Hi, I'd like you to start on a printer that puts pictures straight onto indoor walls. It's for small decorating firms that do murals in schools, surgeries and restaurants. One person should be able to roll it up to a wall, send a picture from a laptop by USB, and get full colour in water-based ink. We expect to sell about 200 a year. It's a mid-priced professional tool, so cost matters, but not at the expense of the picture.

From one parking position it has to cover at least 2.2 m of width and 1.8 m of height, starting no more than 400 mm above the floor, and finish that area within an hour. Walls are never true and nobody parks exactly parallel, so allow for 100 mm of difference in distance across the picture, up to 50 mm of it over the height. The nozzles must never touch the wall. Parked, the machine can be up to 3.3 m long, 0.9 m deep and 2.85 m high. Keep it under 85 kg so that two people can load it, and it mustn't tip over when leaned 10 degrees.

It runs from a 220 V, 50 Hz socket and should draw no more than 250 W, in dusty rooms of up to 35 °C. The print head and its ink travel separately from the rest, so they have to come off without tools and go back into the same place. If the power fails, nothing may drop. There has to be an emergency stop, and fingers mustn't be drawn into the drives.

## Design

**What an hour and a crooked wall demand**

I take a bought piezo head kit with eight rows of 180 nozzles, each row 25.4 mm long. In four passes the head steps 6.35 mm, so 2.2 m takes 347 strokes. At 500 mm/s a 1.8 m stroke takes 3.6 s, or about 4.2 s with ramps and step. That makes about 24 minutes, and leaves time for settling and wiping.

A wall that leans 50 mm over 1.8 m asks the head to follow at 50 / 1800 x 500 = 14 mm/s. I estimate 6 kg for everything that rides up and down, and 34 kg for everything that steps sideways.

**Upright strokes from a mast on rails**

A mast on driven wheels would need no frame. But a 5 mm bump under a 600 mm wheelbase moves a head 2.3 m up by 19 mm. Rails take the floor out of each step. Horizontal strokes would throw the 34 kg to and fro; at 3 m/s² that is 102 N, on a frame that stands on castors. Upright strokes move only 6 kg fast, and the mast stands still while ink flies.

A full-height portal would hold the mast's top, but needs posts of 2.5 m. I put the rail beams at 330 and 1,045 mm and let the mast stand free above its arms. The price is sway at the top after each step.

**Three stands and two beams**

Feet, posts, braces, beams and mast are one stock aluminium profile, 30 x 60 with 8 mm slots. With two stands the beams would span 2,890 mm. A third halves that, and cuts sag under the mast to an eighth. The guide blocks are 34 mm wide on beams 30 deep, so 5 mm spacers hold the beams off the posts and leave 3 mm of clearance.

The moving mass hangs about 165 mm in front of the rails. That is 34 x 9.81 x 0.165 = 55 N m, or 77 N on each of two rails 715 mm apart. Size 15 rails, rated 11.4 kN, are ample.

**Stepping without racking**

The two blocks on each rail are 150 mm apart, while the nozzles reach 2 m above the lower rail, so play at the blocks grows thirteenfold at the top. Driving one level only would let the mast lean. Each beam therefore has a fixed belt, and an upright 10 mm shaft turns both 20-tooth pulleys.

Acceleration at 0.5 m/s² takes 17 N; with seals and trailing leads I allow 60 N. A stepper giving 0.9 N m at speed, through a 5:1 gearbox, gives about 4 N m at the shaft, or 250 N on the 15.9 mm pulley radius. The coupling carries 5 N m. At a stall the motor's full 2.8 A could bring 330 N to the belts, or 5.2 N m, so its driver is set to 2.4 A. That leaves 4.5 N m at a stall, and about 215 N at speed. The gearbox also brings a full step from 0.5 down to 0.1 mm. At 60 N the shaft's twist lets the lower belt lag by about 0.07 mm.

**Lifting six kilos, and holding them**

At 3 m/s² the lift needs 6 x (9.81 + 3) = 77 N. A 0.64 N m servo directly on the 24-tooth pulley gives 34 N, less than the weight. A 28:84 belt stage brings it to about 95 N, and 500 mm/s is then only 750 rpm. At the servo's full peak of 1.92 N m, which its drive doesn't allow, the stage belt would see 144 N, against the 168 N it bears.

The servo's spring brake holds the head when power fails. It needs 0.38 N m, so I order it for at least the motor's rated 0.64. A size 20 rail, screwed to the mast every 60 mm, guides the head and stiffens the mast.

**Following the wall without touching it**

A stepper with a Tr8 x 2 screw moves the head 150 mm on a miniature rail, at 20 mm/s. The screw's lead is shallow enough to hold itself. One ultrasonic sensor reads from 15 mm, so its face sits 22 mm behind the nozzles. A sprung plunger stands 3 mm before the nozzles, and a ramped nylon rim 1.5 mm before them. The plunger halts the axes and draws the head back.

**Ink, leads and electrics travel along**

Tanks on the floor would change the ink pressure by 20 kPa over 2 m of lift. Four 88 ml tanks therefore ride just above the head and feed it through dampers. Tubes and the head board's cable roll in a loop tied at both ends.

The control box rides on the mast, so only the leads for mains, USB and a second stop button trail behind the frame. A chain of 25 mm radius takes three 3.2 mm power cables and a fibre to the head; that radius is 7.8 cable diameters. The head board's 20 W passes through a 50 x 50 pad, 5 mm thick when squeezed, into the aluminium slide. At 3 W/m K the pad costs 13 K.

**Pieces for 200 machines a year**

Nothing here pays for a mould. Profiles are sawn, and counterbored or tapped where screws need it. Brackets and carriage plates are laser-cut 6061, mostly 6 to 10 mm thick, drilled in jigs. Where a drive or carriage plate stands on another, its edge is milled square. Covers are folded sheet: steel for the electrics, aluminium for what the lift carries and for the belts' guards. The wall rim has ramps and deep pockets, so it is printed in nylon powder. The cross shaft is cut from ground bar, and the lift shaft is turned and ground. Guides, belts, pulleys, motors, drives and the head's boards are bought; only the interface board is our own.

**Building and servicing it**

The stands are built first, then beams and guides, the lower carriage with the lift drive, the mast, the upper carriage and the X motor. Belts, chain and control box follow. The head box is built on the bench and docked last.

X belts are tightened by draw screws at the right end, and the lift belt by a jack screw under the top plate. The head box leaves with its ink after two thumb screws and one plug; two dowels bring it back.

**Check against the brief**

- **Picture: met.** Between limit switches there is about 2,500 mm of width. After ramps there is about 1,960 mm of height, from 316 mm above the floor; the brief asks 2,200, 1,800 and at most 400. The field sits to the right: the first 380 mm or so from the frame's left end cannot be printed.
- **One hour: met by calculation if both up and down strokes print.** Mapping and four passes then take 30 minutes. If only the upward ones print they take 55, which leaves 5 for settling and wiping. Whether that is enough, and how long the mast top sways, is to be tested.
- **Wall out of true: met in printing, not shown in mapping.** There is 150 mm of stroke against 100, and 20 mm/s against 14. But mapping 50 mm off the wall adds nearly 50 mm to the 100, and leaves hardly any room for parking errors. A nearer mapping distance or a longer stroke has to be found.
- **Nozzles off the wall: not shown.** The sensor sits 42 mm above the nozzles, so it lags on downward strokes. The rim's ramp rises only 7.5 mm, and a taller ledge would be hit. So the head first maps the ledges to avoid, held 50 mm off the wall because the sensor reads only to 120: 88 strokes 25 mm apart, or 6 minutes. At its lowest the sensor is 316 mm above the floor, but the rim reaches down to 225, so the operator must check that strip by eye. That is no safeguard: a second sensor below the nozzles has to be worked out.
- **Size: met.** About 3.0 m long with the mast at its right end, 0.78 m deep with the head in, and 2.56 m high, against 3.3, 0.9 and 2.85.
- **Mass: met by estimate,** at 74 kg of 85, without the parts still to come.
- **Tipping: to be tested.** With the head up, the centre of mass lies about 225 mm behind the front wheels and 950 mm high, which gives 13 degrees.
- **Power: to be tested.** The rails carry 24 x 2.5 + 48 x 1.5 = 132 W, and lifting adds 6 x 9.81 x 0.5 = 29 W. With losses I expect about 210 W, but the servo's full peak would briefly pass 250 W. Its drive is therefore set to cap it at 0.64 N m: lifting then takes 95 x 0.5 = 48 W, and all 210 x 180 / 161 = 235 W. Both supplies take 220 V mains.
- **Heat: to be tested.** I expect about 77 °C at the head board in a 35 °C room. Guides and most bearings are sealed against dust. The control box's fan would blow it over terminals and boards, so it draws through a filter mat. How much warmer the box gets behind the mat is to be tested too.
- **Head off without tools: met.** Its dowels have 0.1 mm of play in the hole, and 0.3 in the slot's height.
- **Power failure: met while both lift belts are whole, missed if one breaks.** The brake sits on the servo, so a broken belt lets the head fall to its buffer. An overspeed arrester between mast top and lift plate must catch it. Its tripping speed and its seats on both have to be worked out.
- **Emergency stop: met.** It cuts all three drives. The console's button travels with the mast, so the operator may have to walk to it. A second button therefore lies beside the laptop, on a 5 m lead that plugs into the console. Both are in series, so without the plug the machine doesn't start.
- **Fingers: not shown at the driven pulleys, missed at the moving head and carriages.** The pulleys have guards, but gaps of 12 mm between drive shelf and beam and 9.5 mm beside the lift belt remain. The reach to the nips must be checked to ISO 13857. The long belt runs are open, and the top idler is above 2.5 m. The moving head can still squeeze a hand. It needs soft pressure-sensitive edges at which the servo brakes first and the stop then cuts it, as the spring brake alone grips too late. At 95 - 59 = 36 N that takes 21 mm from 500 mm/s, so the edges must yield further. Their depth, their seats and the path of their signal have to be worked out. The carriages pass the posts 3 mm away with up to 280 N, and need edges or covers there too.
- **One person, a laptop and full colour: missed at doorways, otherwise met,** with six castors, a USB socket and four pigment inks, to be ordered water-based. At 2.56 m it doesn't pass an ordinary doorway upright, so there two people have to tip it endwise, with the mast at the lower end. At 41 degrees the mast clears 2 m, but the frame's far end rises to 2.7 m. Will the buyer accept that, or must the mast come apart?
- **Cost: not costed.** Parts and labour must be priced before release.

Two more points stay open: the castors have no levelling, so the picture follows the floor; and the sideways axis counts steps without an encoder, so a lost step shows only at the next homing. They need levelling feet and an encoder.

The model that follows has no arrester, soft edges, lower sensor, levelling feet or sideways encoder, and its mast doesn't come apart. Next:

1. Work out, build in and test these parts and the guards' gaps, and reckon mass, tipping and the lift's load again with their weight.
2. Settle the mapping distance or the stroke, program and test the mapping, and test the control box's heat behind its filter.
3. Settle the doorways and the cost.

All three hold up release.

design.py (build123d, millimetres) builds the pieces and their assembly, and ends with product, the parts list, where each made piece names the folder of its shop programs. Its other words: bodies: what moves as one, the first standing still; joins: how the copies of a body hold; joints: a tree, each at 0 in the pose drawn; stops: copies that meet at the end of a range; couples: gears, screws, belts and cables; cables: drawn only; order: each copy with the way it comes from, and how far; show: about six seconds of the product at work; slings: cloth or cord fast to two bodies; yearly: how many are made in a year; spec: the ratings, loads, sizes and flows of such a product; drives: what moves each axis; tools: tool points with their payload. Part 1 of 4:

FILE: design.py
import functools
import math

from build123d import *


UP, DOWN, RIGHT, LEFT, BACK, FRONT = (0, 0, 1), (0, 0, -1), (1, 0, 0), (-1, 0, 0), (0, 1, 0), (0, -1, 0)
CLEARANCE = {3: 3.4, 4: 4.5, 5: 5.5, 6: 6.6, 8: 9}
PITCH = {3: 0.5, 4: 0.7, 5: 0.8, 6: 1, 8: 1.25, 12: 1}  # M12 is the fine thread
CLINCH_HOLE = {3: 4.2, 4: 5.4}
EDGE_BREAK, SHEET_BREAK = 0.3, 0.2  # what is too large for the tumbler has its open edges broken before the coat: sawn ends and sheet by hand, with a brush wheel


def spot(point, way=UP, across=None):
    """A place on a face; its z points out of the face."""
    return Location(Plane(point, x_dir=across, z_dir=way))


def spots(points, z, way=UP):
    return [spot((x, y, z), way) for x, y in points]


def grid(xs, ys):
    return [(x, y) for x in xs for y in ys]


def pair(half, middle=0):
    return (middle - half, middle + half)


def row(pitch, count, middle=0):
    return [middle + (k - (count - 1) / 2) * pitch for k in range(count)]


# ---- 30 x 60 profile, 30 series with slot 8
PROFILE_W, PROFILE_H, PROFILE_R = 60, 30, 2
SLOT_X = pair(15)
SLOT_W, SLOT_LIP, SLOT_ROOM, SLOT_SIDE, SLOT_DEPTH = 8.2, 2.1, 16.5, 4.6, 9
CORE_D, CORNER_VOID_D, CORNER_VOID_IN = 6.8, 3.4, 3.4

# ---- Frame
FRAME_L = 2950
STAND_X = row((FRAME_L - PROFILE_W) / 2, 3)
CASTOR_H, WHEEL_D, WHEEL_W, CASTOR_TRAIL, CASTOR_PLATE_T = 70, 50, 20, 18, 2.5
CASTOR_Y = (-335, 315)
CASTOR_HOLES = grid(SLOT_X, pair(26))
FOOT_FRONT, FOOT_L, END_CAP_T = -376, 742, 4
FOOT_TOP = CASTOR_H + PROFILE_H
LOWER_Z, UPPER_Z = 330, 1045  # tops of the rail beams
POST_L = UPPER_Z - FOOT_TOP
BRACE_ANGLE, BRACE_RISE, BRACE_TIP_CUT = 20, 835, 8
BRACE_Y = PROFILE_H / 2 + BRACE_RISE * math.tan(math.radians(BRACE_ANGLE)) - PROFILE_H / 2 / math.cos(math.radians(BRACE_ANGLE))
BRACE_TOP_DROP, BRACE_TOP_SEAT = 62, 10  # where its upper screws sit
CORE_SEAT, BEAM_SEAT, CORE_THREAD, SEAT_BORE = 20, 19, 24, {6: 11, 8: 14}  # screws through a profile bear on its core
CORNER_L, CORNER_T, CORNER_HOLE = 58, 5, 34
SPACER_T = 5  # lets the guide blocks pass the posts
BEAM_REAR = -PROFILE_H / 2 - SPACER_T
BEAM_Y, BEAM_FRONT = BEAM_REAR - PROFILE_H / 2, BEAM_REAR - PROFILE_H

# ---- Profile rails: rail width, height, hole pitch, screw and its hole, counterbore d and depth; block top, underside, width, length, steel length, holes along and across, thread, its depth
GUIDE_15 = dict(w=15, h=15, pitch=60, screw=4, hole=4.5, head=7.5, sink=5.3, top=28, gap=4.3, wide=34, long=61.4, steel=39.4, along=26, across=26, thread=4, deep=5)
GUIDE_20 = dict(w=20, h=17.5, pitch=60, screw=5, hole=6, head=9.5, sink=8.5, top=30, gap=4.6, wide=44, long=77.5, steel=50.5, along=36, across=32, thread=5, deep=6)
GUIDE_12 = dict(w=12, h=8, pitch=25, screw=3, hole=3.5, head=6, sink=4.5, top=13, gap=3, wide=27, long=34.7, steel=21.7, along=15, across=20, thread=3, deep=3.5)
X_GUIDE_L, LIFT_GUIDE_L, GAP_GUIDE_L = 2940, 2320, 240
BLOCK_SCREW_SUNK = 1  # so that a stock screw goes one diameter into a block and stays off its floor

# ---- HTD belts: pitch line to the land between the teeth, land to back
BELT_PITCH, BELT_W, BELT_LAND, BELT_BACK, BELT_TOOTH = 5, 15, 0.57, 1.74, 2.06
STAGE_PITCH, STAGE_W, STAGE_LAND, STAGE_BACK = 3, 15, 0.38, 1.2  # it bears 168 N, and the servo's full peak of 1.92 N m, which its drive doesn't allow, would put 144 on it
X_TEETH, LIFT_TEETH, MOTOR_TEETH, WHEEL_TEETH = 20, 24, 28, 84
X_PULLEY_R, LIFT_PULLEY_R = (n * BELT_PITCH / 2 / math.pi for n in (X_TEETH, LIFT_TEETH))
MOTOR_PULLEY_R, WHEEL_PULLEY_R = (n * STAGE_PITCH / 2 / math.pi for n in (MOTOR_TEETH, WHEEL_TEETH))
PULLEY_L, PULLEY_HUB, PULLEY_RIM, STAGE_PULLEY_L, STAGE_HUB = 28, 8, 1.5, 26, 7
GROOVE_W, GROOVE_L, GROOVE_DEPTH, CLAMP_TEETH = 3, 18, 2.2, 7
X_BELT_Z = -45  # below the beam's top, over its lower slot
ANCHOR_L, ANCHOR_T, ANCHOR_HALF, TENSIONER_DROP = 64, 10, 18, 33
TAKE_UP = 10  # left between an anchor and the beam's end: two teeth of travel for the draw screw
ANCHOR_X = FRAME_L / 2 - TAKE_UP - ANCHOR_L
DRAW_AT, DRAW_THREAD, DRAW_PLATE_OUT, DRAW_PLATE_DROP, BEAM_THREAD = -9, 20, 12, 6, 16  # the draw screw lies under the belt's line
TENSION_SCREW_L = 25  # M5, for all three long belts
CAP_L, CAP_T = CLAMP_TEETH * BELT_PITCH, 12
CAP_HOLES = grid((8, 27), pair(13))
ANCHOR_HOLES = grid((43, 56), (0,))
CAP_BUFFER = spot((0, 0, 7.5), LEFT)
X_BELT_BACK = BEAM_FRONT - ANCHOR_T - BELT_BACK
BUFFER_D, BUFFER_H, BUFFER_STUD = 10, 10, 10
SWITCH_L, SWITCH_W, SWITCH_SEAT, SWITCH_HOLES, SWITCH_GAP = 30, 12, 8, pair(7), 2
FLAG_L, FLAG_W, FLAG_T, FLAG_HOLES = 40, 14, 4, grid(pair(14), (0,))
FLAG_LEAD = 25  # a switch trips about so far before its buffer, and stays tripped there

# ---- Mast. Sizes along x are counted from its right face, which carries the lift guide
MAST_X, MAST_FRONT, MAST_BOTTOM, MAST_TOP = 195, -270, 160, 2560
MAST_Y = MAST_FRONT + PROFILE_W / 2
FRONT_SLOT, REAR_SLOT = (MAST_Y + s for s in SLOT_X)
PLATE_T, THIN_T, CORNER_R = 10, 6, 3

# ---- X carriages, counted from the cross shaft along x and from the beam's top along z
DRIVE_X, DRIVE_Y = -105, -100  # the cross shaft
CARRIAGE_X, CARRIAGE_Z, CARRIAGE_REAR = (-90, 130), (-70, GUIDE_15["top"]), -68
CARRIAGE_Y, CARRIAGE_FRONT = CARRIAGE_REAR - PLATE_T / 2, CARRIAGE_REAR - PLATE_T
NOTCH_HALF, NOTCH_TOP = 48, -30
X_BLOCK_X = (-55, 95)
SADDLE_T, SADDLE_REAR, TONGUE_HALF, TONGUE_FRONT = 8, -18, 36, -131
SADDLE_SCREW_X, SHELF_SCREW_X, ARM_SCREW_Z = (-58, 42, 98), pair(56), (14, -21, -56)
X_SWITCH_X, X_SWITCH_Z, X_LEAD_Z = (-74, 114), -15, 12  # the switches stand upright, and their leads pass the plate above them
SHELF_HALF, SHELF_Y, SHELF_HOLE_D = 64, (-122, -62), 14
IDLER_D, IDLER_W = 28, 18
IDLER_AT = grid(pair(X_PULLEY_R - BELT_LAND + BELT_BACK + IDLER_D / 2), (X_BELT_BACK - IDLER_D / 2,))
FLANGE_HOLES, FLANGE_T = pair(22.5), 5.5  # oval flange bearing KFL000
BRIDGE_Z, BRIDGE_LEFT, BRIDGE_SCREW_X, BRIDGE_ARM_Y = -27, -50, pair(32), -113  # it carries a second bearing above each pulley
BRIDGE_BEARING_D, BRIDGE_RELIEF, BRIDGE_RING_OUT, BRIDGE_GRUB_Z = 26, 22, 9, -5.5  # its inner ring reaches down through the bridge to its set screw
NIP_GUARD_SCREW_Y = (-113, -90)
CORD_ARM_X, CORD_ARM_W, CORD_ARM_Y, CORD_ARM_SCREW_Y = -15, 44, (-56, 70), (-48, -28)  # it holds the leads for mains, USB and second stop button behind the posts
CORD_CLAMP_Y, CORD_CLAMP_H, CORD_CLAMP_SCREW_X = 58, 10, pair(16)
CROSS_D, CROSS_BELOW, CROSS_ABOVE = 10, 98, 4
CROSS_L = UPPER_Z - LOWER_Z + CROSS_BELOW + CROSS_ABOVE
FLAT_DEPTH, FLAT_L, COUPLING_DEPTH, COUPLING_GRUBS = 0.5, 7, 16, (6, 27)  # flats for the set screws
CROSS_FLATS = [(z, CROSS_D) for z in (*[CROSS_BELOW + rise + X_BELT_Z - PULLEY_L / 2 for rise in (0, UPPER_Z - LOWER_Z)], CROSS_L - COUPLING_DEPTH + COUPLING_GRUBS[0])]
NEMA23_HOLES, NEMA23_PILOT = grid(pair(23.57), pair(23.57)), 38.1  # NEMA 23 face
ARM_X = -PROFILE_H - PLATE_T  # the arms' left face
ARM_MAST_HOLES = grid((FRONT_SLOT, REAR_SLOT), (12, -54))
ARM_BOX_HOLES = grid((-150,), (10, -50))

# ---- Lift
LIFT_Y, LIFT_SHAFT_Z, TOP_PULLEY_Z, LIFT_BELT_X = -177, 175, 2530, -13
LIFT_GUIDE_Z, LIFT_BLOCK_Z = 1335, (235, 330)
STAGE_C, STAGE_GAP, MOTOR_PLATE_HALF, MOTOR_PLATE_Y = 73, 30, 44, (-230, -68)  # for a belt 324 long
STAGE_SPACERS = grid((-220, -137), pair(37))
PILLAR_FLATS, PILLAR_STUD, PILLAR_THREAD = {4: 7, 5: 8}, 8, 10  # hexagon standoffs, by their thread
SERVO_HOLES, SERVO_PILOT, SERVO_FLANGE_T, SERVO_SHAFT_D = grid(pair(24.75), pair(24.75)), 50, 7, 14  # 60 mm servo flange, bolt circle 70
SERVO_SLIDE, SERVO_SLOT_W = 5, 6  # the servo slides to tension the stage belt
BEARING_BORE, BEARING_D, BEARING_W, BEARING_RELIEF = 12, 28, 8, 23  # 6001
PRESS, LEAD_IN = 0.02, 0.5  # taken off the seats of bearings and dowels; the chamfer at a bearing's seat
BEARING_SEAT, JOURNAL_D, NOSE_D = BEARING_D - PRESS, BEARING_BORE + 0.01, BEARING_BORE - 0.02  # the journals are m5; bearing and pulley slide over the nose
FLOATING_SEAT, FLOATING_DEPTH = BEARING_D + 0.01, BEARING_W + 0.2  # the motor plate slides off its bearing when the stage belt is changed
SHAFT_COLLAR_D, SHAFT_NOSE = 15, 46
KEY_L, KEYS = 16, {SHAFT_COLLAR_D: (5, 3, 2.3, 11), BEARING_BORE: (4, 2.5, 1.8, STAGE_GAP + 36), SERVO_SHAFT_D: (5, 3, 2.3, 20)}  # DIN 6885 by shaft: width, depth in shaft and hub, place along it
LIFT_SHAFT_KEYS = (SHAFT_COLLAR_D, BEARING_BORE)
PULLEYS = {  # teeth, pitch, bore, hub, thread and length of the two set screws
    "X pulley": (X_TEETH, BELT_PITCH, CROSS_D, 23, 4, 6), "Lift pulley": (LIFT_TEETH, BELT_PITCH, BEARING_BORE, 27, 5, 5),
    "Stage pinion": (MOTOR_TEETH, STAGE_PITCH, SERVO_SHAFT_D, 28, 4, 5), "Stage wheel": (WHEEL_TEETH, STAGE_PITCH, SHAFT_COLLAR_D, 30, 4, 5)}
SHIELD_T, SHIELD_PLAY, STAGE_GUARD_SCREWS, STAGE_GUARD_END_SCREW = 1.2, 0.5, (-55, 21), 76  # the belts' guards
PULLEY_GUARD_HALF, PULLEY_GUARD_Z, PULLEY_GUARD_OUT, PULLEY_GUARD_NOTCH, PULLEY_GUARD_SCREWS = 29, (-28, 75), 40, (13, 13), grid((0,), (33, 65))  # from the lift shaft
TOP_PLATE_L, TOP_PLATE_H, TOP_PLATE_HOLES = 125, 60, grid((FRONT_SLOT, REAR_SLOT), pair(16))
JACK_Y, JACK_BLOCK_Y, JACK_BLOCK_H, JACK_LUG_H, JACK_ROOM = -214, (-231.5, -219, -209), 42, 12, 5  # the screw that lifts the top plate
JACK_HOLES = grid((REAR_SLOT,), (-19, -34))
LIFT_BUFFER_Y, STOP_PLATE_Y, STOP_PLATE_Z, STOP_HOLES = -202, (-231.5, -195), (255, 315), grid((REAR_SLOT,), (15, 45))
LIFT_FLAG_Z, LIFT_FLAG_SPACER = 220, GUIDE_20["top"] - SWITCH_W - SWITCH_GAP - FLAG_T
MAST_LEAD_Z, MAST_LEAD_D, SWITCH_LEAD_D, ARM_LEAD_AT = 1370, 8, 5.5, (-245, 148)  # the switches' leads pass with bare ferrules, and are then screwed into their plugs
LIFT_PLATE_X, LIFT_PLATE_Y, LIFT_PLATE_BOTTOM = GUIDE_20["top"], (-282, -122), 2
BELT_ARM_REAR = LIFT_Y - LIFT_PULLEY_R + BELT_LAND - BELT_BACK
BELT_ARM_Z, BELT_CLAMP_HALF, BELT_CLAMP_L = 365, 16, 2 * CLAMP_TEETH * BELT_PITCH
BELT_ARM_SCREWS, BELT_CLAMP_HOLES = pair(14), grid(pair(12), pair(27))
LIFT_RANGE = [STOP_PLATE_Z[1] + BUFFER_H - (BELT_ARM_Z - BELT_CLAMP_L / 2), TOP_PULLEY_Z - TOP_PLATE_H / 2 - BUFFER_H - (BELT_ARM_Z + BELT_CLAMP_L / 2)]
LIFT_SWITCH_Z = [LIFT_FLAG_Z + end + way * (FLAG_LEAD - FLAG_L / 2) for end, way in zip(LIFT_RANGE, (1, -1))]

# ---- Cable chain, in an angle behind the lift belt
TROUGH_W, TROUGH_T, TROUGH_REAR, TROUGH_Z = 30, 3, -79, (290, 1560)
TROUGH_SCREW_Y, TROUGH_SCREW_Z = -98, (LOWER_Z - 25, LOWER_Z + 5, UPPER_Z - 40, UPPER_Z, 1485, 1545)
TIE_H, TIE_T, TIE_HOLES = 90, 3, grid((REAR_SLOT,), pair(30))
CHAIN_W, CHAIN_H, CHAIN_R, CHAIN_PITCH, CHAIN_X = 24, 15, 25, 20, -14
CHAIN_TOP, CHAIN_END_Z, CHAIN_BEND_Z = 1450, 400, 310
CHAIN_FIXED_Y = TROUGH_REAR - TROUGH_T - CHAIN_H / 2
CHAIN_MOVING_Y = CHAIN_FIXED_Y - 2 * CHAIN_R
CHAIN_BRACKET_L, CHAIN_WALL, CHAIN_FLOOR, CHAIN_HOLES = 35, 1.5, 2.5, grid(pair(7.6), (-14,))  # across, and down from a bracket's end
CHAIN_PIN_D, CHAIN_PIN_AT = 3, 4  # by which the last link snaps into its bracket
CHAIN_CABLES = {"24 V": (-4.4, 3.2), "phase A": (-1.1, 3.2), "phase B": (2.2, 3.2), "fibre": (4.9, 2)}  # place across the chain and diameter: the bend is 7.8 and 12.5 diameters
CHAIN_GUIDE_FRONT = CHAIN_MOVING_Y - CHAIN_H / 2 - 1 - TROUGH_T  # a second angle parts the moving leg from the lift belt
CHAIN_GUIDE_SCREW_Y = CHAIN_GUIDE_FRONT + TROUGH_REAR - TROUGH_SCREW_Y
CHAIN_ARM_REAR, CHAIN_ARM_H, CHAIN_ARM_SCREWS = CHAIN_MOVING_Y + CHAIN_H / 2 + THIN_T, 28, (-6, -22)

# ---- Control box: across from its middle (toward the front), up from its bottom, out from the wall that faces the mast
BOX_Y, BOX_Z, BOX_W, BOX_L, BOX_STEP = -197.5, 490, 125, 800, 495
BOX_LOWER_H, BOX_UPPER_H, BOX_T, BOX_LIP, BOX_PLAY = 105, 70, 1.2, 22, 0.1
COVER_W, COVER_SCREW_IN = BOX_W - 2 * BOX_T - 2 * BOX_PLAY, 12
LOWER_COVER_SCREWS, UPPER_COVER_SCREWS = grid((1, -1), (80, 430)), [(1, 640), (-1, 705)]  # side, height
BOX_MAST_HOLES = grid((BOX_Y - REAR_SLOT,), (16, 788))
BOX_ARM_HOLES = [(BOX_Y - y, UPPER_Z + z - BOX_Z) for y, z in ARM_BOX_HOLES]
UNITS = {  # middle, width, length, height
    "Supply 48 V": ((0, 150), 115, 215, 30), "Servo drive": ((40, 335), 34, 118, 76), "X driver": ((0, 345), 34, 118, 76),
    "Z driver": ((-38, 335), 21, 86, 55), "Stop relay": ((35, 446), 45, 56, 40), "Supply 24 V": ((10, 650), 97, 99, 30), "Brake resistor": ((-2, 452), 16, 28, 15)}
LUG_OUT, LUG_T = 6, 1.5
IO_BOARD_AT, IO_BOARD_W, IO_BOARD_L, BOARD_T, STANDOFF_H = (8, 535), 92, 72, 1.6, 8
IO_BOARD_HOLES = grid(pair(42), pair(32))
IO_SOCKETS = {
    "supply": (-29, 28), "main": (-3, 28), "head": (24, 28), "stop": (-39, -2), "Z driver": (26.5, 20), "relay": (39, 13), "brake": (39, -2), "fan": (39, -16), "servo": (-39, 14),
    **{name: (x, -28) for name, x in zip(("lift low", "lift high", "X left", "X right"), row(16, 4))}}
MAIN_BOARD_AT, MAIN_BOARD_HOLES = (0, 747), grid(pair(50), pair(27))
EARTH_X, EARTH_Y = -45, {"bond": 470, "Lower cover": 300, "Upper cover": 620}  # studs
EARTH_STUDS = {"mains": (-14, 789), "to_console": (13, 789)}
SERRATED_T, NUT_M4_H, RING_T, RING_NECK, RING_WIRE_Z = {4: 0.5, 5: 0.6}, 3.2, 0.75, 7, 1.65  # a stud takes a serrated washer, a nut, its ring terminals and a lock nut
FAN_AT, FAN_HOLES, FAN_T = spot((24, 0, 66), FRONT, RIGHT), grid(pair(25), pair(25)), 25
FILTER_W, FILTER_T, FILTER_SEAT = 66, 8, 3  # the fan's screws hold it under the box
GLAND_HOLE_D = 25
GLANDS = {  # place, and the holes (x, y, d) that grip each cable
    "Lift gland": (spot((-BOX_W / 2, 150, 50), LEFT, BACK), [(-2, 4, 7), (3, -4, 4), (-3, -6, 3)]),
    "X gland": (spot((-BOX_W / 2, 660, 19), LEFT, BACK), [(3, -2, 5), (-4, -3, 3), (-2, 4, 3)]),
    "Chain gland": (spot((-35, BOX_L, 40), BACK, RIGHT), [*[(0, -x, d) for x, d in CHAIN_CABLES.values()], (6, 0, 3)])}
VENT_L, VENT_W, VENT_PITCH = 70, 4, 10

# ---- Console, on the control box's rear wall above the X motor. It faces the operator, over the upper beam and the posts: to the left from its middle, and up
CONSOLE_W, CONSOLE_H, CONSOLE_D, CONSOLE_LIP, CONSOLE_Z = 130, 82, 75, 18, 1247
CONSOLE_ON_BOX = spot((-BOX_W / 2, CONSOLE_Z - BOX_Z, CONSOLE_W / 2), LEFT, UP)
CONSOLE_BOX_HOLES, CONSOLE_WAYS = grid((-56, -22), pair(32)), grid((-37,), pair(16))  # one way for the signals, one for the mains
CONSOLE_SCREW_X, CONSOLE_SCREW_IN = pair(50), 10
STOP_XY, STOP_HOLE_D, START_XY, CONSOLE_STUD = (-33, 15), 22.3, (-33, -23), (0, -24)
INLET_XY, INLET_CUTOUT, INLET_HOLES = (36, 0), (28, 48), grid(pair(20), (0,))
STOP_AT, START_AT, INLET_AT = (spot((x, y, CONSOLE_D)) for x, y in (STOP_XY, START_XY, INLET_XY))
USB_AT = spot((CONSOLE_W / 2, -16, 30), RIGHT, UP)
STOP_SOCKET_AT = spot((CONSOLE_W / 2, 10, 30), RIGHT, UP)  # for the second stop button, beside the laptop

# ---- Head box: x from the mast's face, y as in the frame, z from its own bottom
HEAD_Z, HEAD_Y, HEAD_H, HEAD_W, HEAD_T, HEAD_BEND = 190, (-395, -85), 135, 88, 1.2, 3
BASE_X = LIFT_PLATE_X + THIN_T
INSIDE_X, HEAD_RIGHT = BASE_X + THIN_T, BASE_X + HEAD_W
END_INSET, END_SCREW_Z = 3, (25, 110)
END_Y = (HEAD_Y[0] + END_INSET + THIN_T / 2, HEAD_Y[1] - END_INSET - THIN_T / 2)
FRONT_INSIDE = END_Y[0] + THIN_T / 2
TAB_Y, EAR_Y, EAR_Z = (-282, -126), (-304, -108), (208, 232)  # the ears hold the thumb screws 25 clear of tanks and plug
THUMB_HOLES, DOWEL_HOLES, DOWEL_D = grid((EAR_Y[0] + 10, EAR_Y[1] - 10), (sum(EAR_Z) / 2,)), grid((-255, -160), (12,)), 6
WINDOW_AT, WINDOW_W, WINDOW_H, PANE_T, PANE_LAP = (-235, 64), 56, 110, 2, 5
SOCKET_AT, SOCKET_HOLE_D, TUBE_HOLE_AT, GROMMET_BORE = (52.5, -108), 16.3, (58, -296), 19  # in notches of the cover's top
HOLDER_Y, HOLDER_Z, HOLDER_L, HOLDER_W, HOLDER_H, HOLDER_T = -206, 137, 110, 64, 52, 1.2
HOLDER_SCREWS = grid(pair(35, HOLDER_Y), (HOLDER_Z + 35,))
TANK_W, TANK_T, TANK_H, TANK_PITCH = 57, 26, 96, 26.5
TANK_OUTLET = (TANK_W / 2 + 4, 0, HOLDER_H + 5)  # just over the holder's rim
INKS = {"Yellow": "#e6c22a", "Magenta": "#b8386a", "Cyan": "#3f83bd", "Black": "#6f7b8c"}

# ---- Z slide, inside the head box
GAP_GUIDE_Z, GAP_BLOCK_Y, GAP_SWITCH_AT = 80, (-166, -220.5), (-163, 102)
SCREW_X, SCREW_Z, SCREW_L = 80, 33, 200
BRACKET_T, MOTOR_BRACKET_REAR, MOTOR_BRACKET_HALF, NUT_BRACKET_REAR, NUT_BRACKET_HALF = 8, -138, 24, -162, 15
NEMA17_HOLES, NEMA17_PILOT = grid(pair(15.5), pair(15.5)), 22  # NEMA 17 face
NUT_HOLES, NUT_BARREL = [(8, 0), (0, 8), (-8, 0), (0, -8)], 10.2
MOTOR_BRACKET_SCREWS, NUT_BRACKET_SCREWS = pair(16), pair(9)
SLIDE_X, SLIDE_REAR, SLIDE_Z = INSIDE_X + GUIDE_12["top"], -148, (14, 121)
NOSE_X, NOSE_SCREW_Z, NOSE_PLAY = (52.5, 114), (26, 67, 109), 2
NOZZLE_X, NOZZLE_Z, NOZZLE_W, NOZZLE_H, NOZZLE_OUT = 87, 64, 34, 30, 12
PRINT_HEAD_HOLES = [(-20, 21), (20, 21), (0, -21)]
PIN_D, PIN_L, PRINT_HEAD_PINS, NOSE_PIN_Z = 3, 10, grid(pair(20), (-21,)), (46, 88)  # dowels square the nozzle rows to the stroke
PIN_FIT, PIN_SLOT_L = PIN_D + 0.03, 5  # the head plate slips over its lower dowel by a hole, and over the upper by a slot, so that their pitch can't bind
SONAR_Z, SONAR_D, SONAR_BACK, SONAR_WINDOW = 106, 12, 4, 16  # M12 x 1; its face lies 22 behind the nozzles, and it reads from 15
SONAR_HOLDER_W, SONAR_HOLDER_H, SONAR_SCREWS = 38, 20, grid(pair(14), (0,))
FEELER_Z, FEELER_D, FEELER_HEAD_D, FEELER_OUT, FEELER_TRAVEL = 32, 8, 11, 3, 2  # M8 x 1; it meets a wall 3 before the nozzles do, and opens after 0.5
GUARD_W, GUARD_Z, GUARD_OUT, GUARD_RAMP, GUARD_ANGLE, GUARD_SEAT = 48, (-49, 33), 1.5, 13, 30, 3  # from the nozzles' middle
GUARD_SCREWS = grid(pair(18), (GUARD_Z[0] + 5, GUARD_Z[1] - 5))
NOZZLE_CAP_WALL, NOZZLE_CAP_H, NOZZLE_CAP_STUD, NOZZLE_CAP_AT = 2, 12, 7, (-345, 40)  # while the machine prints, the cap sticks in a hole of the head base
HOOD_REAR, HOOD_T, HOOD_SCREW_Y = -200, 1, (-226, -208)
HEAD_BOARD_AT, HEAD_BOARD_HOLES, HEAD_BOARD_LIFT = (-270, 92), grid(pair(32), pair(22)), 5
THERMAL_PAD_W, THERMAL_PAD_T = 50, 6  # squeezed to the spacers' length, it leads the head board's heat into the slide plate
DAMPER_X = row(12, 4, NOZZLE_X)
DAMPER_REAR, DAMPER_HOLDER_RIGHT, DAMPER_HOLDER_HALF, DAMPER_HOLDER_SCREWS = 58, 112, 17, pair(11)  # behind the head plate
LEDGE_X, LEDGE_Y, LEDGE_TOP, LEDGE_T, LEDGE_H, LEDGE_SCREW_Y = (INSIDE_X, 110), (-305, -242), 126.2, 1.2, 18, (-296, -251)  # holds the fixed end of the rolling loop
TUBE_D, TUBE_PITCH, LANES_X, LEDGE_TIE_Y = 4, 4.2, 94, -250
SLIDE_LEDGE_Y, SLIDE_LEDGE_TOP, SLIDE_LEDGE_SCREW_Y, SLIDE_TIE_Y = (-212, -178), 58, (-205, -185), -186  # holds its moving end
LANES = row(TUBE_PITCH, 1 + len(INKS), LANES_X)  # the head board's cable, then the ink tubes
TIE_HALF = len(LANES) * TUBE_PITCH / 2


# ---------------------------------------------------------------- features
def block(x, y, z, mode=Mode.ADD):
    with Locations((sum(x) / 2, sum(y) / 2, sum(z) / 2)):
        Box(abs(x[1] - x[0]), abs(y[1] - y[0]), abs(z[1] - z[0]), mode=mode)


def rod(d, z0, z1, at=((0, 0),), mode=Mode.ADD):
    with Locations(*[(x, y, (z0 + z1) / 2) for x, y in at]):
        Cylinder(d / 2, abs(z1 - z0), mode=mode)


def panel(x, y, r=CORNER_R, mode=Mode.ADD):
    with Locations((sum(x) / 2, sum(y) / 2)):
        if r:
            RectangleRounded(x[1] - x[0], y[1] - y[0], r, mode=mode)
        else:
            Rectangle(x[1] - x[0], y[1] - y[0], mode=mode)


def bores(d, places, depth):
    with Locations(*places):
        Cylinder(d / 2, depth, align=(Align.CENTER, Align.CENTER, Align.MAX), mode=Mode.SUBTRACT)


def clearance(m, places, depth):
    bores(CLEARANCE[m], places, depth)


def countersunk(m, places, depth, sunk=0):
    """For ISO 10642 screws, whose heads lie so far under the face."""
    clearance(m, places, depth)
    with Locations(*places):
        Cone(CLEARANCE[m] / 2, 1.12 * m + sunk, 1.12 * m + sunk - CLEARANCE[m] / 2, align=(Align.CENTER, Align.CENTER, Align.MAX), mode=Mode.SUBTRACT)


def seated(m, places, depth):
    """A counterbore in a profile; the places are the seats of the screws' heads."""
    clearance(m, places, depth)
    bores(SEAT_BORE[m], [at * Rot(180, 0, 0) for at in places], PROFILE_H)


def tapped(m, places, depth, blind=False):
    """A blind thread is drilled three pitches deeper."""
    bores(m, places, depth)
    if blind:
        bores(round(m - PITCH[m], 1), places, depth + 3 * PITCH[m])


def bearing_seat(d, relief, place, depth):
    """A bore with a shoulder and a lead-in."""
    bores(relief, [place], PLATE_T)
    bores(d, [place], depth)
    with Locations(place):
        Cone(d / 2, d / 2 + LEAD_IN, LEAD_IN, align=(Align.CENTER, Align.CENTER, Align.MAX), mode=Mode.SUBTRACT)


def flats(places):
    """On a shaft along z, for set screws; each is given by its middle and the shaft's diameter there."""
    for z, d in places:
        block((d / 2 - FLAT_DEPTH, d), pair(d), pair(FLAT_L / 2, z), Mode.SUBTRACT)


def belt_grooves(middles, top):
    with BuildSketch(Plane.XY.offset(top)) as grooves:
        with Locations(*middles):
            SlotOverall(GROOVE_L, GROOVE_W, rotation=90)
    return grooves.sketch


@functools.cache
def profile_section():
    half, floor = PROFILE_H / 2, SLOT_ROOM / 2 - (SLOT_DEPTH - SLOT_SIDE)
    flank = [(SLOT_W / 2, half + 1), (SLOT_W / 2, half - SLOT_LIP), (SLOT_ROOM / 2, half - SLOT_LIP), (SLOT_ROOM / 2, half - SLOT_SIDE), (floor, half - SLOT_DEPTH)]
    void = [(SLOT_SIDE, half - SLOT_LIP), (SLOT_SIDE, SLOT_ROOM / 2), (SLOT_DEPTH, floor)]
    void += [(x, -y) for x, y in void[::-1]]
    with BuildSketch() as section:
        RectangleRounded(PROFILE_W, PROFILE_H, PROFILE_R)
        with Locations(*[Location((x, 0), turn) for x in SLOT_X for turn in (0, 180, -math.copysign(90, x))]):
            Polygon(*[(-x, y) for x, y in flank], *flank[::-1], align=None, mode=Mode.SUBTRACT)
        Polygon(*[(-x, y) for x, y in void], *void[::-1], align=None, mode=Mode.SUBTRACT)
        with Locations(*grid(SLOT_X, (0,))):
            Circle(CORE_D / 2, mode=Mode.SUBTRACT)
        with GridLocations(PROFILE_W - 2 * CORNER_VOID_IN, PROFILE_H - 2 * CORNER_VOID_IN, 2, 2):
            Circle(CORNER_VOID_D / 2, mode=Mode.SUBTRACT)
    return section.sketch


def brush_ends(*ends):
    chamfer([edge for end in ends for edge in end.edges()], EDGE_BREAK)


def cut_edges(sheet, t):
    """The edges that the laser leaves on both faces of a bent sheet, round holes aside."""
    across = sheet.edges().filter_by(lambda edge: math.isclose(edge.length, t, abs_tol=1e-4))
    cut = sheet.faces().filter_by(lambda face: any(edge in across for edge in face.edges()))
    return cut.edges().filter_by(lambda edge: edge not in across and not edge.is_closed)


def brush_walls(box, open_end=False):
    """Breaks the cut edges of a box's walls, down to the bends that meet in its corners, and those of its floor at an open lower end."""
    root = Plane.XY.offset(2 * BOX_T)
    floor = split(box.part, bisect_by=root, keep=Keep.BOTTOM, mode=Mode.PRIVATE)
    split(bisect_by=root)
    chamfer(cut_edges(box, BOX_T) - box.edges().group_by(Axis.Z)[0], SHEET_BREAK)
    add(floor.chamfer(SHEET_BREAK, None, cut_edges(floor, BOX_T).group_by(Axis.Y)[0]) if open_end else floor)


def tray(x, y, t, r, walls):
    """Bent sheet: a floor on z = 0 inside the outer sizes x and y, with upright walls of the given heights on the named sides."""
    flat_x = (x[0] + (r + t) * (LEFT in walls), x[1] - (r + t) * (RIGHT in walls))
    flat_y = (y[0] + (r + t) * (FRONT in walls), y[1] - (r + t) * (BACK in walls))
    roots = {LEFT: (flat_x[0], sum(flat_y) / 2), RIGHT: (flat_x[1], sum(flat_y) / 2), FRONT: (sum(flat_x) / 2, flat_y[0]), BACK: (sum(flat_x) / 2, flat_y[1])}
    with BuildPart() as sheet:
        block(flat_x, flat_y, (0, t))
        for side, high in walls.items():
            span = flat_y if side[0] else flat_x
            with BuildSketch(Plane(roots[side], x_dir=side, z_dir=Vector(side).cross(Vector(UP)))):
                with Locations((0, r + t)):
                    Circle(r + t)
                    Circle(r, mode=Mode.SUBTRACT)
                panel((0, r + t), (0, r + t), 0, Mode.INTERSECT)
                panel((r, r + t), (r + t, high), 0)
            extrude(amount=(span[1] - span[0]) / 2, both=True)
    return sheet.part


def guide_holes(guide, length):
    return row(guide["pitch"], int((length - 20) // guide["pitch"]) + 1)


def block_holes(guide, middle, turned=False):
    along, across = guide["along"] / 2, guide["across"] / 2
    return grid(pair(across if turned else along, middle[0]), pair(along if turned else across, middle[1]))


def moved(points, by):
    return [(x + by[0], y + by[1]) for x, y in points]


def lifted(seats, by):
    return [s * Pos(0, 0, by) for s in seats]


# ---------------------------------------------------------------- frame
BRACE_IN_STAND = Location((0, BRACE_Y, 0), (BRACE_ANGLE, 0, 0))  # a stand's origin is the foot's top, under the post
FOOT_IN_STAND = spot((0, FOOT_FRONT, -PROFILE_H / 2), BACK, RIGHT)
POST_FOOT_SCREWS = spots(grid(SLOT_X, (0,)), -CORE_SEAT, DOWN)
POST_CORES, BRACE_CORES = (spots(grid(SLOT_X, (0,)), z, DOWN) for z in (0, -2))
BRACE_FOOT_SCREWS = [BRACE_IN_STAND * s for s in POST_FOOT_SCREWS]
BRACE_TOP_SCREWS = [spot((x, PROFILE_H / 2 + BRACE_TOP_SEAT, BRACE_RISE - BRACE_TOP_DROP), BACK) for x in SLOT_X]
BEAM_SCREWS = [spot((x, BEAM_SEAT - PROFILE_H / 2, z - FOOT_TOP - PROFILE_W / 2 + s), BACK) for z in (LOWER_Z, UPPER_Z) for x, s in zip(SLOT_X, SLOT_X)]


def make_foot():
    local = FOOT_IN_STAND.inverse()
    with BuildPart() as foot:
        extrude(profile_section(), amount=FOOT_L)
        seated(8, [local * s for s in POST_FOOT_SCREWS + BRACE_FOOT_SCREWS], PROFILE_H)
    return foot.part


def make_post():
    with BuildPart() as post:
        extrude(profile_section(), amount=POST_L)
        brush_ends(post.faces().sort_by(Axis.Z)[-1])
        tapped(8, POST_CORES, CORE_THREAD)
        seated(6, BEAM_SCREWS, PROFILE_H)
    return post.part


def make_brace():
    local = BRACE_IN_STAND.inverse()
    with BuildPart() as brace:
        extrude(profile_section(), amount=BRACE_RISE + 2 * PROFILE_W, both=True)
        for mitre in (spot((0, 0, 0), UP), spot((0, PROFILE_H / 2, 0), BACK), spot((0, 0, BRACE_RISE - BRACE_TIP_CUT), DOWN)):
            split(bisect_by=Plane(local * mitre), keep=Keep.TOP)
        with BuildSketch(Plane(local * Pos(0, BRACE_Y, 0))):  # the rim of its lower mitre is brushed
            RectangleRounded(PROFILE_W - 2 * EDGE_BREAK, PROFILE_H / math.cos(math.radians(BRACE_ANGLE)) - 2 * EDGE_BREAK, PROFILE_R - EDGE_BREAK)
        extrude(amount=BRACE_RISE, taper=-45, mode=Mode.INTERSECT)
        tapped(8, BRACE_CORES, CORE_THREAD + 2)
        seated(6, [local * s for s in BRACE_TOP_SCREWS], BRACE_TOP_SEAT)
    return brace.part


BEAM_CORES = spots(grid(SLOT_X, (0,)), FRAME_L)


def make_rail_beam():
    with BuildPart() as beam:
        extrude(profile_section(), amount=FRAME_L)
        brush_ends(beam.faces().sort_by(Axis.Z)[0])
        tapped(8, BEAM_CORES, BEAM_THREAD)
    return beam.part


def make_rail_spacer():
    with BuildPart() as spacer:
        with BuildSketch():
            RectangleRounded(PROFILE_W, PROFILE_W - 2 * PROFILE_R, CORNER_R)
            with Locations(*zip(SLOT_X, SLOT_X)):
                Circle(CLEARANCE[6] / 2, mode=Mode.SUBTRACT)
        extrude(amount=SPACER_T)
    return spacer.part


ANCHOR_GROOVES = grid(row(BELT_PITCH, CLAMP_TEETH, CAP_L / 2), (0,))


def belt_anchor(drop):
    with BuildPart() as anchor:
        with BuildSketch():
            panel((0, ANCHOR_L), (-drop, ANCHOR_HALF))
        extrude(amount=ANCHOR_T)
        extrude(belt_grooves(ANCHOR_GROOVES, ANCHOR_T), amount=-GROOVE_DEPTH, mode=Mode.SUBTRACT)
        tapped(4, spots(CAP_HOLES, ANCHOR_T), ANCHOR_T)
        clearance(5, spots(ANCHOR_HOLES, ANCHOR_T), ANCHOR_T)
    return anchor.part


def make_belt_anchor():
    return belt_anchor(ANCHOR_HALF)


def make_belt_tensioner():
    """The draw screw pulls it along the beam's slot; then it is screwed tight."""
    with BuildPart() as tensioner:
        add(belt_anchor(TENSIONER_DROP))
        tapped(5, [spot((ANCHOR_L, DRAW_AT, ANCHOR_T / 2), RIGHT)], DRAW_THREAD, blind=True)
    return tensioner.part


DRAW_SCREW = spot((PROFILE_W / 2 + X_BELT_Z + DRAW_AT, (PROFILE_H + ANCHOR_T) / 2, THIN_T))


def make_draw_plate():
    """It lies on the beam's right end; x is upright, and y points to the front."""
    with BuildPart() as plate:
        with BuildSketch():
            panel((-PROFILE_W / 2 - DRAW_PLATE_DROP, PROFILE_W / 2), (-PROFILE_H / 2, PROFILE_H / 2 + DRAW_PLATE_OUT), PROFILE_R)
        extrude(amount=THIN_T)
        clearance(8, spots(grid(SLOT_X, (0,)), THIN_T), THIN_T)
        clearance(5, [DRAW_SCREW], THIN_T)
    return plate.part


def make_switch_flag():
    with BuildPart() as flag:
        with BuildSketch():
            RectangleRounded(FLAG_L, FLAG_W, 2)
        extrude(amount=FLAG_T)
        countersunk(4, spots(FLAG_HOLES, FLAG_T), FLAG_T)
    return flag.part


def make_belt_cap():
    with BuildPart() as cap:
        with BuildSketch():
            panel((0, CAP_L), pair(ANCHOR_HALF))
        extrude(amount=CAP_T)
        clearance(4, spots(CAP_HOLES, CAP_T), CAP_T)
        tapped(4, [CAP_BUFFER], BUFFER_STUD + 2, blind=True)
    return cap.part


# ---------------------------------------------------------------- X carriages
CARRIAGE_ARM_SCREWS = spots(grid((ARM_X + PLATE_T / 2 - DRIVE_X,), ARM_SCREW_Z), 0, DOWN)
SADDLE_SCREWS = spots(grid(SADDLE_SCREW_X, (CARRIAGE_Y,)), SADDLE_T)
SADDLE_BLOCK_SCREWS = spots([p for x in X_BLOCK_X for p in block_holes(GUIDE_15, (x, BEAM_Y))], SADDLE_T)
X_MOTOR_SCREWS = spots(moved(NEMA23_HOLES, (0, DRIVE_Y)), 0, DOWN)
SHELF_SCREWS = spots(grid(SHELF_SCREW_X, (CARRIAGE_Y,)), 0, DOWN)
BRIDGE_RIGHT, BRIDGE_MIDDLE = ARM_X - DRIVE_X, BRIDGE_Z + PLATE_T / 2
BRIDGE_SCREWS = spots(grid(BRIDGE_SCREW_X, (BRIDGE_MIDDLE,)), 0, DOWN)
NIP_GUARD_SCREWS = [spot((BRIDGE_LEFT - SHIELD_T, -BRIDGE_MIDDLE, y - SHELF_Y[0] + SHIELD_T), LEFT) for y in NIP_GUARD_SCREW_Y]
CORD_ARM_SCREWS = spots(grid((CORD_ARM_X,), CORD_ARM_SCREW_Y), THIN_T)


def make_carriage_plate():
    with BuildPart() as plate:
        with BuildSketch():
            panel(CARRIAGE_X, CARRIAGE_Z, 2)
            panel(pair(NOTCH_HALF), (CARRIAGE_Z[0] - PLATE_T, NOTCH_TOP), 5, Mode.SUBTRACT)  # the belt's bight passes here
        extrude(amount=PLATE_T)
        clearance(5, CARRIAGE_ARM_SCREWS, PLATE_T)
        clearance(5, BRIDGE_SCREWS, PLATE_T)
        tapped(4, spots(grid(X_SWITCH_X, [X_SWITCH_Z + s for s in SWITCH_HOLES]), PLATE_T), PLATE_T)
        bores(SWITCH_LEAD_D, spots(grid(X_SWITCH_X, (X_LEAD_Z,)), PLATE_T), PLATE_T)
        tapped(5, [spot((x, CARRIAGE_Z[1], PLATE_T / 2), BACK) for x in SADDLE_SCREW_X], 14, blind=True)
        tapped(5, [spot((x, CARRIAGE_Z[0], PLATE_T / 2), FRONT) for x in SHELF_SCREW_X], 12, blind=True)
    return plate.part


def saddle(with_motor):
    with BuildPart() as plate:
        with BuildSketch() as outline:
            panel(CARRIAGE_X, (CARRIAGE_FRONT, SADDLE_REAR), 0)
            if with_motor:
                panel(pair(TONGUE_HALF), (TONGUE_FRONT, CARRIAGE_FRONT), 0)
            fillet(outline.vertices(), CORNER_R)
            if with_motor:
                with Locations((0, DRIVE_Y)):
                    Circle(NEMA23_PILOT / 2 + 0.15, mode=Mode.SUBTRACT)
        extrude(amount=SADDLE_T)
        clearance(5, SADDLE_SCREWS, SADDLE_T)
        clearance(4, SADDLE_BLOCK_SCREWS, SADDLE_T)
        if with_motor:
            countersunk(5, X_MOTOR_SCREWS, SADDLE_T)
            tapped(5, lifted(CORD_ARM_SCREWS, SADDLE_T - THIN_T), SADDLE_T)
    return plate.part


def make_saddle():
    return saddle(False)


def make_motor_saddle():
    return saddle(True)


def make_drive_shelf():
    with BuildPart() as shelf:
        with BuildSketch():
            panel(pair(SHELF_HALF), SHELF_Y)
            with Locations((0, DRIVE_Y)):
                Circle(SHELF_HOLE_D / 2, mode=Mode.SUBTRACT)
        extrude(amount=PLATE_T)
        clearance(5, SHELF_SCREWS, PLATE_T)
        tapped(6, spots(IDLER_AT, PLATE_T), PLATE_T)
        tapped(5, spots(grid(FLANGE_HOLES, (DRIVE_Y,)), PLATE_T), PLATE_T)
    return shelf.part


def make_bearing_bridge():
    """It holds the cross shaft above the pulley, roofs the belt's nips, and is the gusset between carriage plate and arm."""
    with BuildPart() as bridge:
        with BuildSketch():
            panel((BRIDGE_LEFT, BRIDGE_RIGHT), (SHELF_Y[0], CARRIAGE_FRONT), 2)
        extrude(amount=PLATE_T)
        bearing_seat(BRIDGE_BEARING_D - PRESS, BRIDGE_RELIEF, spot((0, DRIVE_Y, PLATE_T)), BEARING_W)
        tapped(5, [spot((x, CARRIAGE_FRONT, PLATE_T / 2), BACK) for x in BRIDGE_SCREW_X] + [spot((BRIDGE_RIGHT, BRIDGE_ARM_Y, PLATE_T / 2), RIGHT)], 12, blind=True)
        tapped(3, [spot((BRIDGE_LEFT, y, PLATE_T / 2), LEFT) for y in NIP_GUARD_SCREW_Y], 6.5, blind=True)
    return bridge.part


def make_nip_guard():
    """With shelf, bridge and arm it shuts the X pulley in; its y points down from the beam's top."""
    with BuildPart() as guard:
        add(tray((BRIDGE_LEFT - SHIELD_T, BRIDGE_RIGHT - SHIELD_PLAY), (-BRIDGE_Z - PLATE_T, -CARRIAGE_Z[0] - SHIELD_PLAY), SHIELD_T, SHIELD_T, {LEFT: SHIELD_T + CARRIAGE_FRONT - SHELF_Y[0] - SHIELD_PLAY}))
        clearance(3, NIP_GUARD_SCREWS, SHIELD_T)
    return guard.part


def make_cord_arm():
    with BuildPart() as bar:
        with BuildSketch():
            panel(pair(CORD_ARM_W / 2, CORD_ARM_X), CORD_ARM_Y, 5)
        extrude(amount=THIN_T)
        clearance(5, CORD_ARM_SCREWS, THIN_T)
        tapped(4, spots([(CORD_ARM_X + x, CORD_CLAMP_Y) for x in CORD_CLAMP_SCREW_X], THIN_T), THIN_T)
    return bar.part


def make_cross_shaft():
    with BuildPart() as shaft:
        rod(CROSS_D, 0, CROSS_L)
        flats(CROSS_FLATS)
    return shaft.part


# ---------------------------------------------------------------- mast and lift drive
ARM_MAST_SCREWS = spots(ARM_MAST_HOLES, 0, DOWN)
ARM_BEARING_AT = (LIFT_Y, LIFT_SHAFT_Z - LOWER_Z)
SERVO_AT = (LIFT_Y + STAGE_C, 0)
TOP_BUFFER = spot((LIFT_BUFFER_Y, -TOP_PLATE_H / 2, PLATE_T / 2), FRONT)
BOTTOM_BUFFER = spot((LIFT_BUFFER_Y, STOP_PLATE_Z[1] - STOP_PLATE_Z[0], PLATE_T / 2), BACK)
MAST_LEAD = spot((REAR_SLOT - MAST_Y, PROFILE_H / 2, MAST_LEAD_Z - MAST_BOTTOM), BACK)
TIE_Z = TROUGH_Z[1] - TIE_H / 2
TROUGH_SCREWS = [spot((TROUGH_REAR - TROUGH_SCREW_Y, TROUGH_T, z - TROUGH_Z[0]), BACK) for z in TROUGH_SCREW_Z]
CHAIN_GUIDE_SCREWS = [spot((TROUGH_T, CHAIN_GUIDE_SCREW_Y - CHAIN_GUIDE_FRONT, z - TROUGH_Z[0]), RIGHT) for z in TROUGH_SCREW_Z]
ARM_BRIDGE_SCREW = spot((BRIDGE_ARM_Y, BRIDGE_MIDDLE, PLATE_T))
CHAIN_FIXED_SCREWS = [spot((0, CHAIN_X + PROFILE_H + x, CHAIN_TOP + z - TROUGH_Z[0]), LEFT) for x, z in CHAIN_HOLES]
STAGE_GUARDS = [spot((sum(MOTOR_PLATE_Y) / 2, side * (MOTOR_PLATE_HALF + SHIELD_T), 0), (0, -side, 0), (side, 0, 0)) for side in (1, -1)]  # on the motor plate
STAGE_GUARD_X = pair((MOTOR_PLATE_Y[1] - MOTOR_PLATE_Y[0] + SHIELD_T) / 2, -SHIELD_T / 2)
STAGE_GUARD_HOLES = [*spots(grid(STAGE_GUARD_SCREWS, (PLATE_T / 2,)), 0, DOWN), spot((STAGE_GUARD_X[0], PLATE_T / 2, STAGE_GUARD_END_SCREW), LEFT)]


def make_mast():
    with BuildPart() as mast:
        extrude(profile_section(), amount=MAST_TOP - MAST_BOTTOM)
        brush_ends(*mast.faces().filter_by(Plane.XY))
        bores(MAST_LEAD_D, [MAST_LEAD], PROFILE_H)
    return mast.part


def arm(level, bottom):
    with BuildPart() as plate:
        with BuildSketch():
            panel((MAST_FRONT, CARRIAGE_FRONT), (bottom, CARRIAGE_Z[1]))
        extrude(amount=PLATE_T)
        countersunk(6, ARM_MAST_SCREWS, PLATE_T)
        tapped(5, [spot((CARRIAGE_FRONT, z, PLATE_T / 2), RIGHT) for z in ARM_SCREW_Z], 12, blind=True)
        countersunk(5, [ARM_BRIDGE_SCREW], PLATE_T)
        tapped(3, spots(grid((TROUGH_SCREW_Y, CHAIN_GUIDE_SCREW_Y), [z - level for z in TROUGH_SCREW_Z if CARRIAGE_Z[0] < z - level < CARRIAGE_Z[1]]), PLATE_T), PLATE_T)
    return plate.part

def make_upper_arm():
    with BuildPart() as plate:
        add(arm(UPPER_Z, CARRIAGE_Z[0]))
        tapped(5, spots(ARM_BOX_HOLES, PLATE_T), PLATE_T)
    return plate.part


def make_lower_arm():
    with BuildPart() as plate:
        add(arm(LOWER_Z, ARM_BEARING_AT[1] - MOTOR_PLATE_HALF))
        bearing_seat(BEARING_SEAT, BEARING_RELIEF, spot((*ARM_BEARING_AT, 0), DOWN), BEARING_W)
        tapped(5, spots(moved(STAGE_SPACERS, (0, ARM_BEARING_AT[1])), PLATE_T), PLATE_T)
        tapped(4, spots(moved(PULLEY_GUARD_SCREWS, ARM_BEARING_AT), PLATE_T), PLATE_T)
        bores(SWITCH_LEAD_D, spots(moved([ARM_LEAD_AT], (0, -LOWER_Z)), PLATE_T), PLATE_T)
    return plate.part


def make_lift_motor_plate():
    with BuildPart() as plate:
        with BuildSketch():
            panel(MOTOR_PLATE_Y, pair(MOTOR_PLATE_HALF))
            with Locations(SERVO_AT):
                SlotCenterToCenter(SERVO_SLIDE, SERVO_PILOT + 0.5, mode=Mode.SUBTRACT)
            with Locations(*moved(SERVO_HOLES, SERVO_AT)):
                SlotCenterToCenter(SERVO_SLIDE, SERVO_SLOT_W, mode=Mode.SUBTRACT)
        extrude(amount=PLATE_T)
        bearing_seat(FLOATING_SEAT, BEARING_RELIEF, spot((LIFT_Y, 0, PLATE_T)), FLOATING_DEPTH)
        clearance(5, spots(STAGE_SPACERS, PLATE_T), PLATE_T)
        tapped(3, [at * s for at in STAGE_GUARDS for s in lifted(STAGE_GUARD_HOLES, -SHIELD_T)], 6.5, blind=True)
    return plate.part


def make_stage_guard():
    """Two of them close the gap between motor plate and arm all round."""
    with BuildPart() as guard:
        add(tray(STAGE_GUARD_X, (0, PLATE_T + STAGE_GAP - SHIELD_PLAY), SHIELD_T, SHIELD_T, {LEFT: SHIELD_T + 2 * MOTOR_PLATE_HALF - SHIELD_PLAY}))
        clearance(3, STAGE_GUARD_HOLES, SHIELD_T)
    return guard.part


def make_pulley_guard():
    """It covers the nips of the lift pulley; the belt leaves by two notches in its top."""
    with BuildPart() as guard:
        add(tray(pair(PULLEY_GUARD_HALF), PULLEY_GUARD_Z, SHIELD_T, SHIELD_T, dict.fromkeys((LEFT, RIGHT, FRONT, BACK), SHIELD_T + PULLEY_GUARD_OUT - SHIELD_PLAY)))
        for side in (1, -1):
            block((side * PULLEY_GUARD_NOTCH[0], side * PULLEY_GUARD_HALF), (PULLEY_GUARD_Z[1] - SHIELD_T, PULLEY_GUARD_Z[1]), (PULLEY_GUARD_NOTCH[1], 2 * PULLEY_GUARD_OUT), Mode.SUBTRACT)
        clearance(4, spots(PULLEY_GUARD_SCREWS, SHIELD_T), SHIELD_T)
    return guard.part


def key_seat(d):
    return spot((d / 2 - KEYS[d][1], 0, KEYS[d][3]), RIGHT, UP)


def key_outline(d):
    with BuildSketch(Plane(key_seat(d))) as outline:
        SlotOverall(KEY_L, KEYS[d][0])
    return outline.sketch


def make_lift_shaft():
    with BuildPart() as shaft:
        rod(JOURNAL_D, -BEARING_W, STAGE_GAP + BEARING_W)
        rod(NOSE_D, STAGE_GAP + BEARING_W, STAGE_GAP + SHAFT_NOSE)
        ends = shaft.edges().filter_by(GeomType.CIRCLE).sort_by(Axis.Z)
        chamfer([ends[0], ends[-1]], 0.5)
        rod(SHAFT_COLLAR_D, 0, STAGE_GAP)
        for d in LIFT_SHAFT_KEYS:
            extrude(key_outline(d), amount=KEYS[d][1], mode=Mode.SUBTRACT)
    return shaft.part


def make_top_plate():
    """The jack screw lifts it along the mast's slots to tension the lift belt; then it is screwed tight."""
    with BuildPart() as plate:
        with BuildSketch():
            panel((MAST_FRONT, MAST_FRONT + TOP_PLATE_L), pair(TOP_PLATE_H / 2))
        extrude(amount=PLATE_T)
        clearance(6, spots(TOP_PLATE_HOLES, PLATE_T), PLATE_T)
        clearance(8, spots([(LIFT_Y, 0)], PLATE_T), PLATE_T)
        tapped(4, [TOP_BUFFER], BUFFER_STUD + 2, blind=True)
    return plate.part


def make_jack_block():
    front, waist, rear = JACK_BLOCK_Y
    with BuildPart() as jack:
        with BuildSketch() as outline:
            panel((front, waist), (-JACK_BLOCK_H, 0), 0)
            panel((front, rear), (-JACK_LUG_H, 0), 0)
            fillet(outline.vertices(), 0.5)
        extrude(amount=PLATE_T)
        countersunk(4, spots(JACK_HOLES, PLATE_T), PLATE_T)
        tapped(5, [spot((JACK_Y, 0, PLATE_T / 2), BACK)], JACK_LUG_H)
    return jack.part


def make_stop_plate():
    with BuildPart() as plate:
        with BuildSketch():
            panel(STOP_PLATE_Y, (0, STOP_PLATE_Z[1] - STOP_PLATE_Z[0]))
        extrude(amount=PLATE_T)
        countersunk(5, spots(STOP_HOLES, PLATE_T), PLATE_T)  # the flag passes over them
        tapped(4, [BOTTOM_BUFFER], BUFFER_STUD + 2, blind=True)
    return plate.part


@functools.cache
def angle_section():
    with BuildSketch() as section:
        panel((0, TROUGH_W), (0, TROUGH_T), 0)
        panel((0, TROUGH_T), (0, TROUGH_W), 0)
    return section.sketch


def make_chain_trough():
    with BuildPart() as trough:
        extrude(angle_section(), amount=TROUGH_Z[1] - TROUGH_Z[0])
        countersunk(3, TROUGH_SCREWS, TROUGH_T)
        clearance(3, CHAIN_FIXED_SCREWS, TROUGH_T)
    return trough.part


def make_chain_guide():
    with BuildPart() as guide:
        extrude(angle_section(), amount=TROUGH_Z[1] - TROUGH_Z[0])
        countersunk(3, CHAIN_GUIDE_SCREWS, TROUGH_T)
    return guide.part


def make_tie_plate():
    with BuildPart() as plate:
        with BuildSketch():
            panel((REAR_SLOT - 15, TROUGH_REAR), pair(TIE_H / 2))
        extrude(amount=TIE_T)
        clearance(6, spots(TIE_HOLES, TIE_T), TIE_T)
        tapped(3, spots(grid((TROUGH_SCREW_Y, CHAIN_GUIDE_SCREW_Y), [z - TIE_Z for z in TROUGH_SCREW_Z[-2:]]), TIE_T), TIE_T)
    return plate.part


# ---------------------------------------------------------------- control box
UNIT_HOLES = {name: grid((x,), pair(length / 2 + LUG_OUT, y)) for name, ((x, y), _, length, _) in UNITS.items()}
BOARD_HOLES = moved(IO_BOARD_HOLES, IO_BOARD_AT) + moved(MAIN_BOARD_HOLES, MAIN_BOARD_AT)
COVER_SCREWS = [spot((side * BOX_W / 2, y, high - COVER_SCREW_IN), (side, 0, 0)) for screws, high in ((LOWER_COVER_SCREWS, BOX_LOWER_H), (UPPER_COVER_SCREWS, BOX_UPPER_H)) for side, y in screws]


def make_control_box(brushed=True):
    with BuildPart() as box:
        add(tray(pair(BOX_W / 2), (0, BOX_L), BOX_T, BOX_T, {LEFT: BOX_LOWER_H, RIGHT: BOX_LOWER_H, FRONT: BOX_LOWER_H, BACK: BOX_UPPER_H}))
        block(pair(BOX_W), (BOX_STEP, BOX_L), (BOX_UPPER_H, BOX_LOWER_H), Mode.SUBTRACT)
        clearance(6, spots(BOX_MAST_HOLES, BOX_T), BOX_T)
        clearance(5, spots(BOX_ARM_HOLES, BOX_T), BOX_T)
        bores(CLINCH_HOLE[4], spots(sum(UNIT_HOLES.values(), []), BOX_T) + [CONSOLE_ON_BOX * s for s in spots(CONSOLE_BOX_HOLES, 0)], BOX_T)
        bores(CLINCH_HOLE[3], spots(BOARD_HOLES, BOX_T), BOX_T)
        bores(4, spots([(EARTH_X, EARTH_Y["bond"]), *EARTH_STUDS.values()], BOX_T), BOX_T)
        clearance(4, COVER_SCREWS + [FAN_AT * s for s in spots(FAN_HOLES, 0)], BOX_T)
        bores(GLAND_HOLE_D, [at for at, _ in GLANDS.values()] + [CONSOLE_ON_BOX * s for s in spots(CONSOLE_WAYS, 0)], BOX_T)
        with BuildSketch(Plane(FAN_AT)):  # finger guard
            for k, y in enumerate(row(7, 7)):
                with Locations((0, y)):
                    SlotOverall(52 if 0 < k < 6 else 34, VENT_W)
        extrude(amount=-BOX_T, mode=Mode.SUBTRACT)
        if brushed:
            brush_walls(box)
    return box.part
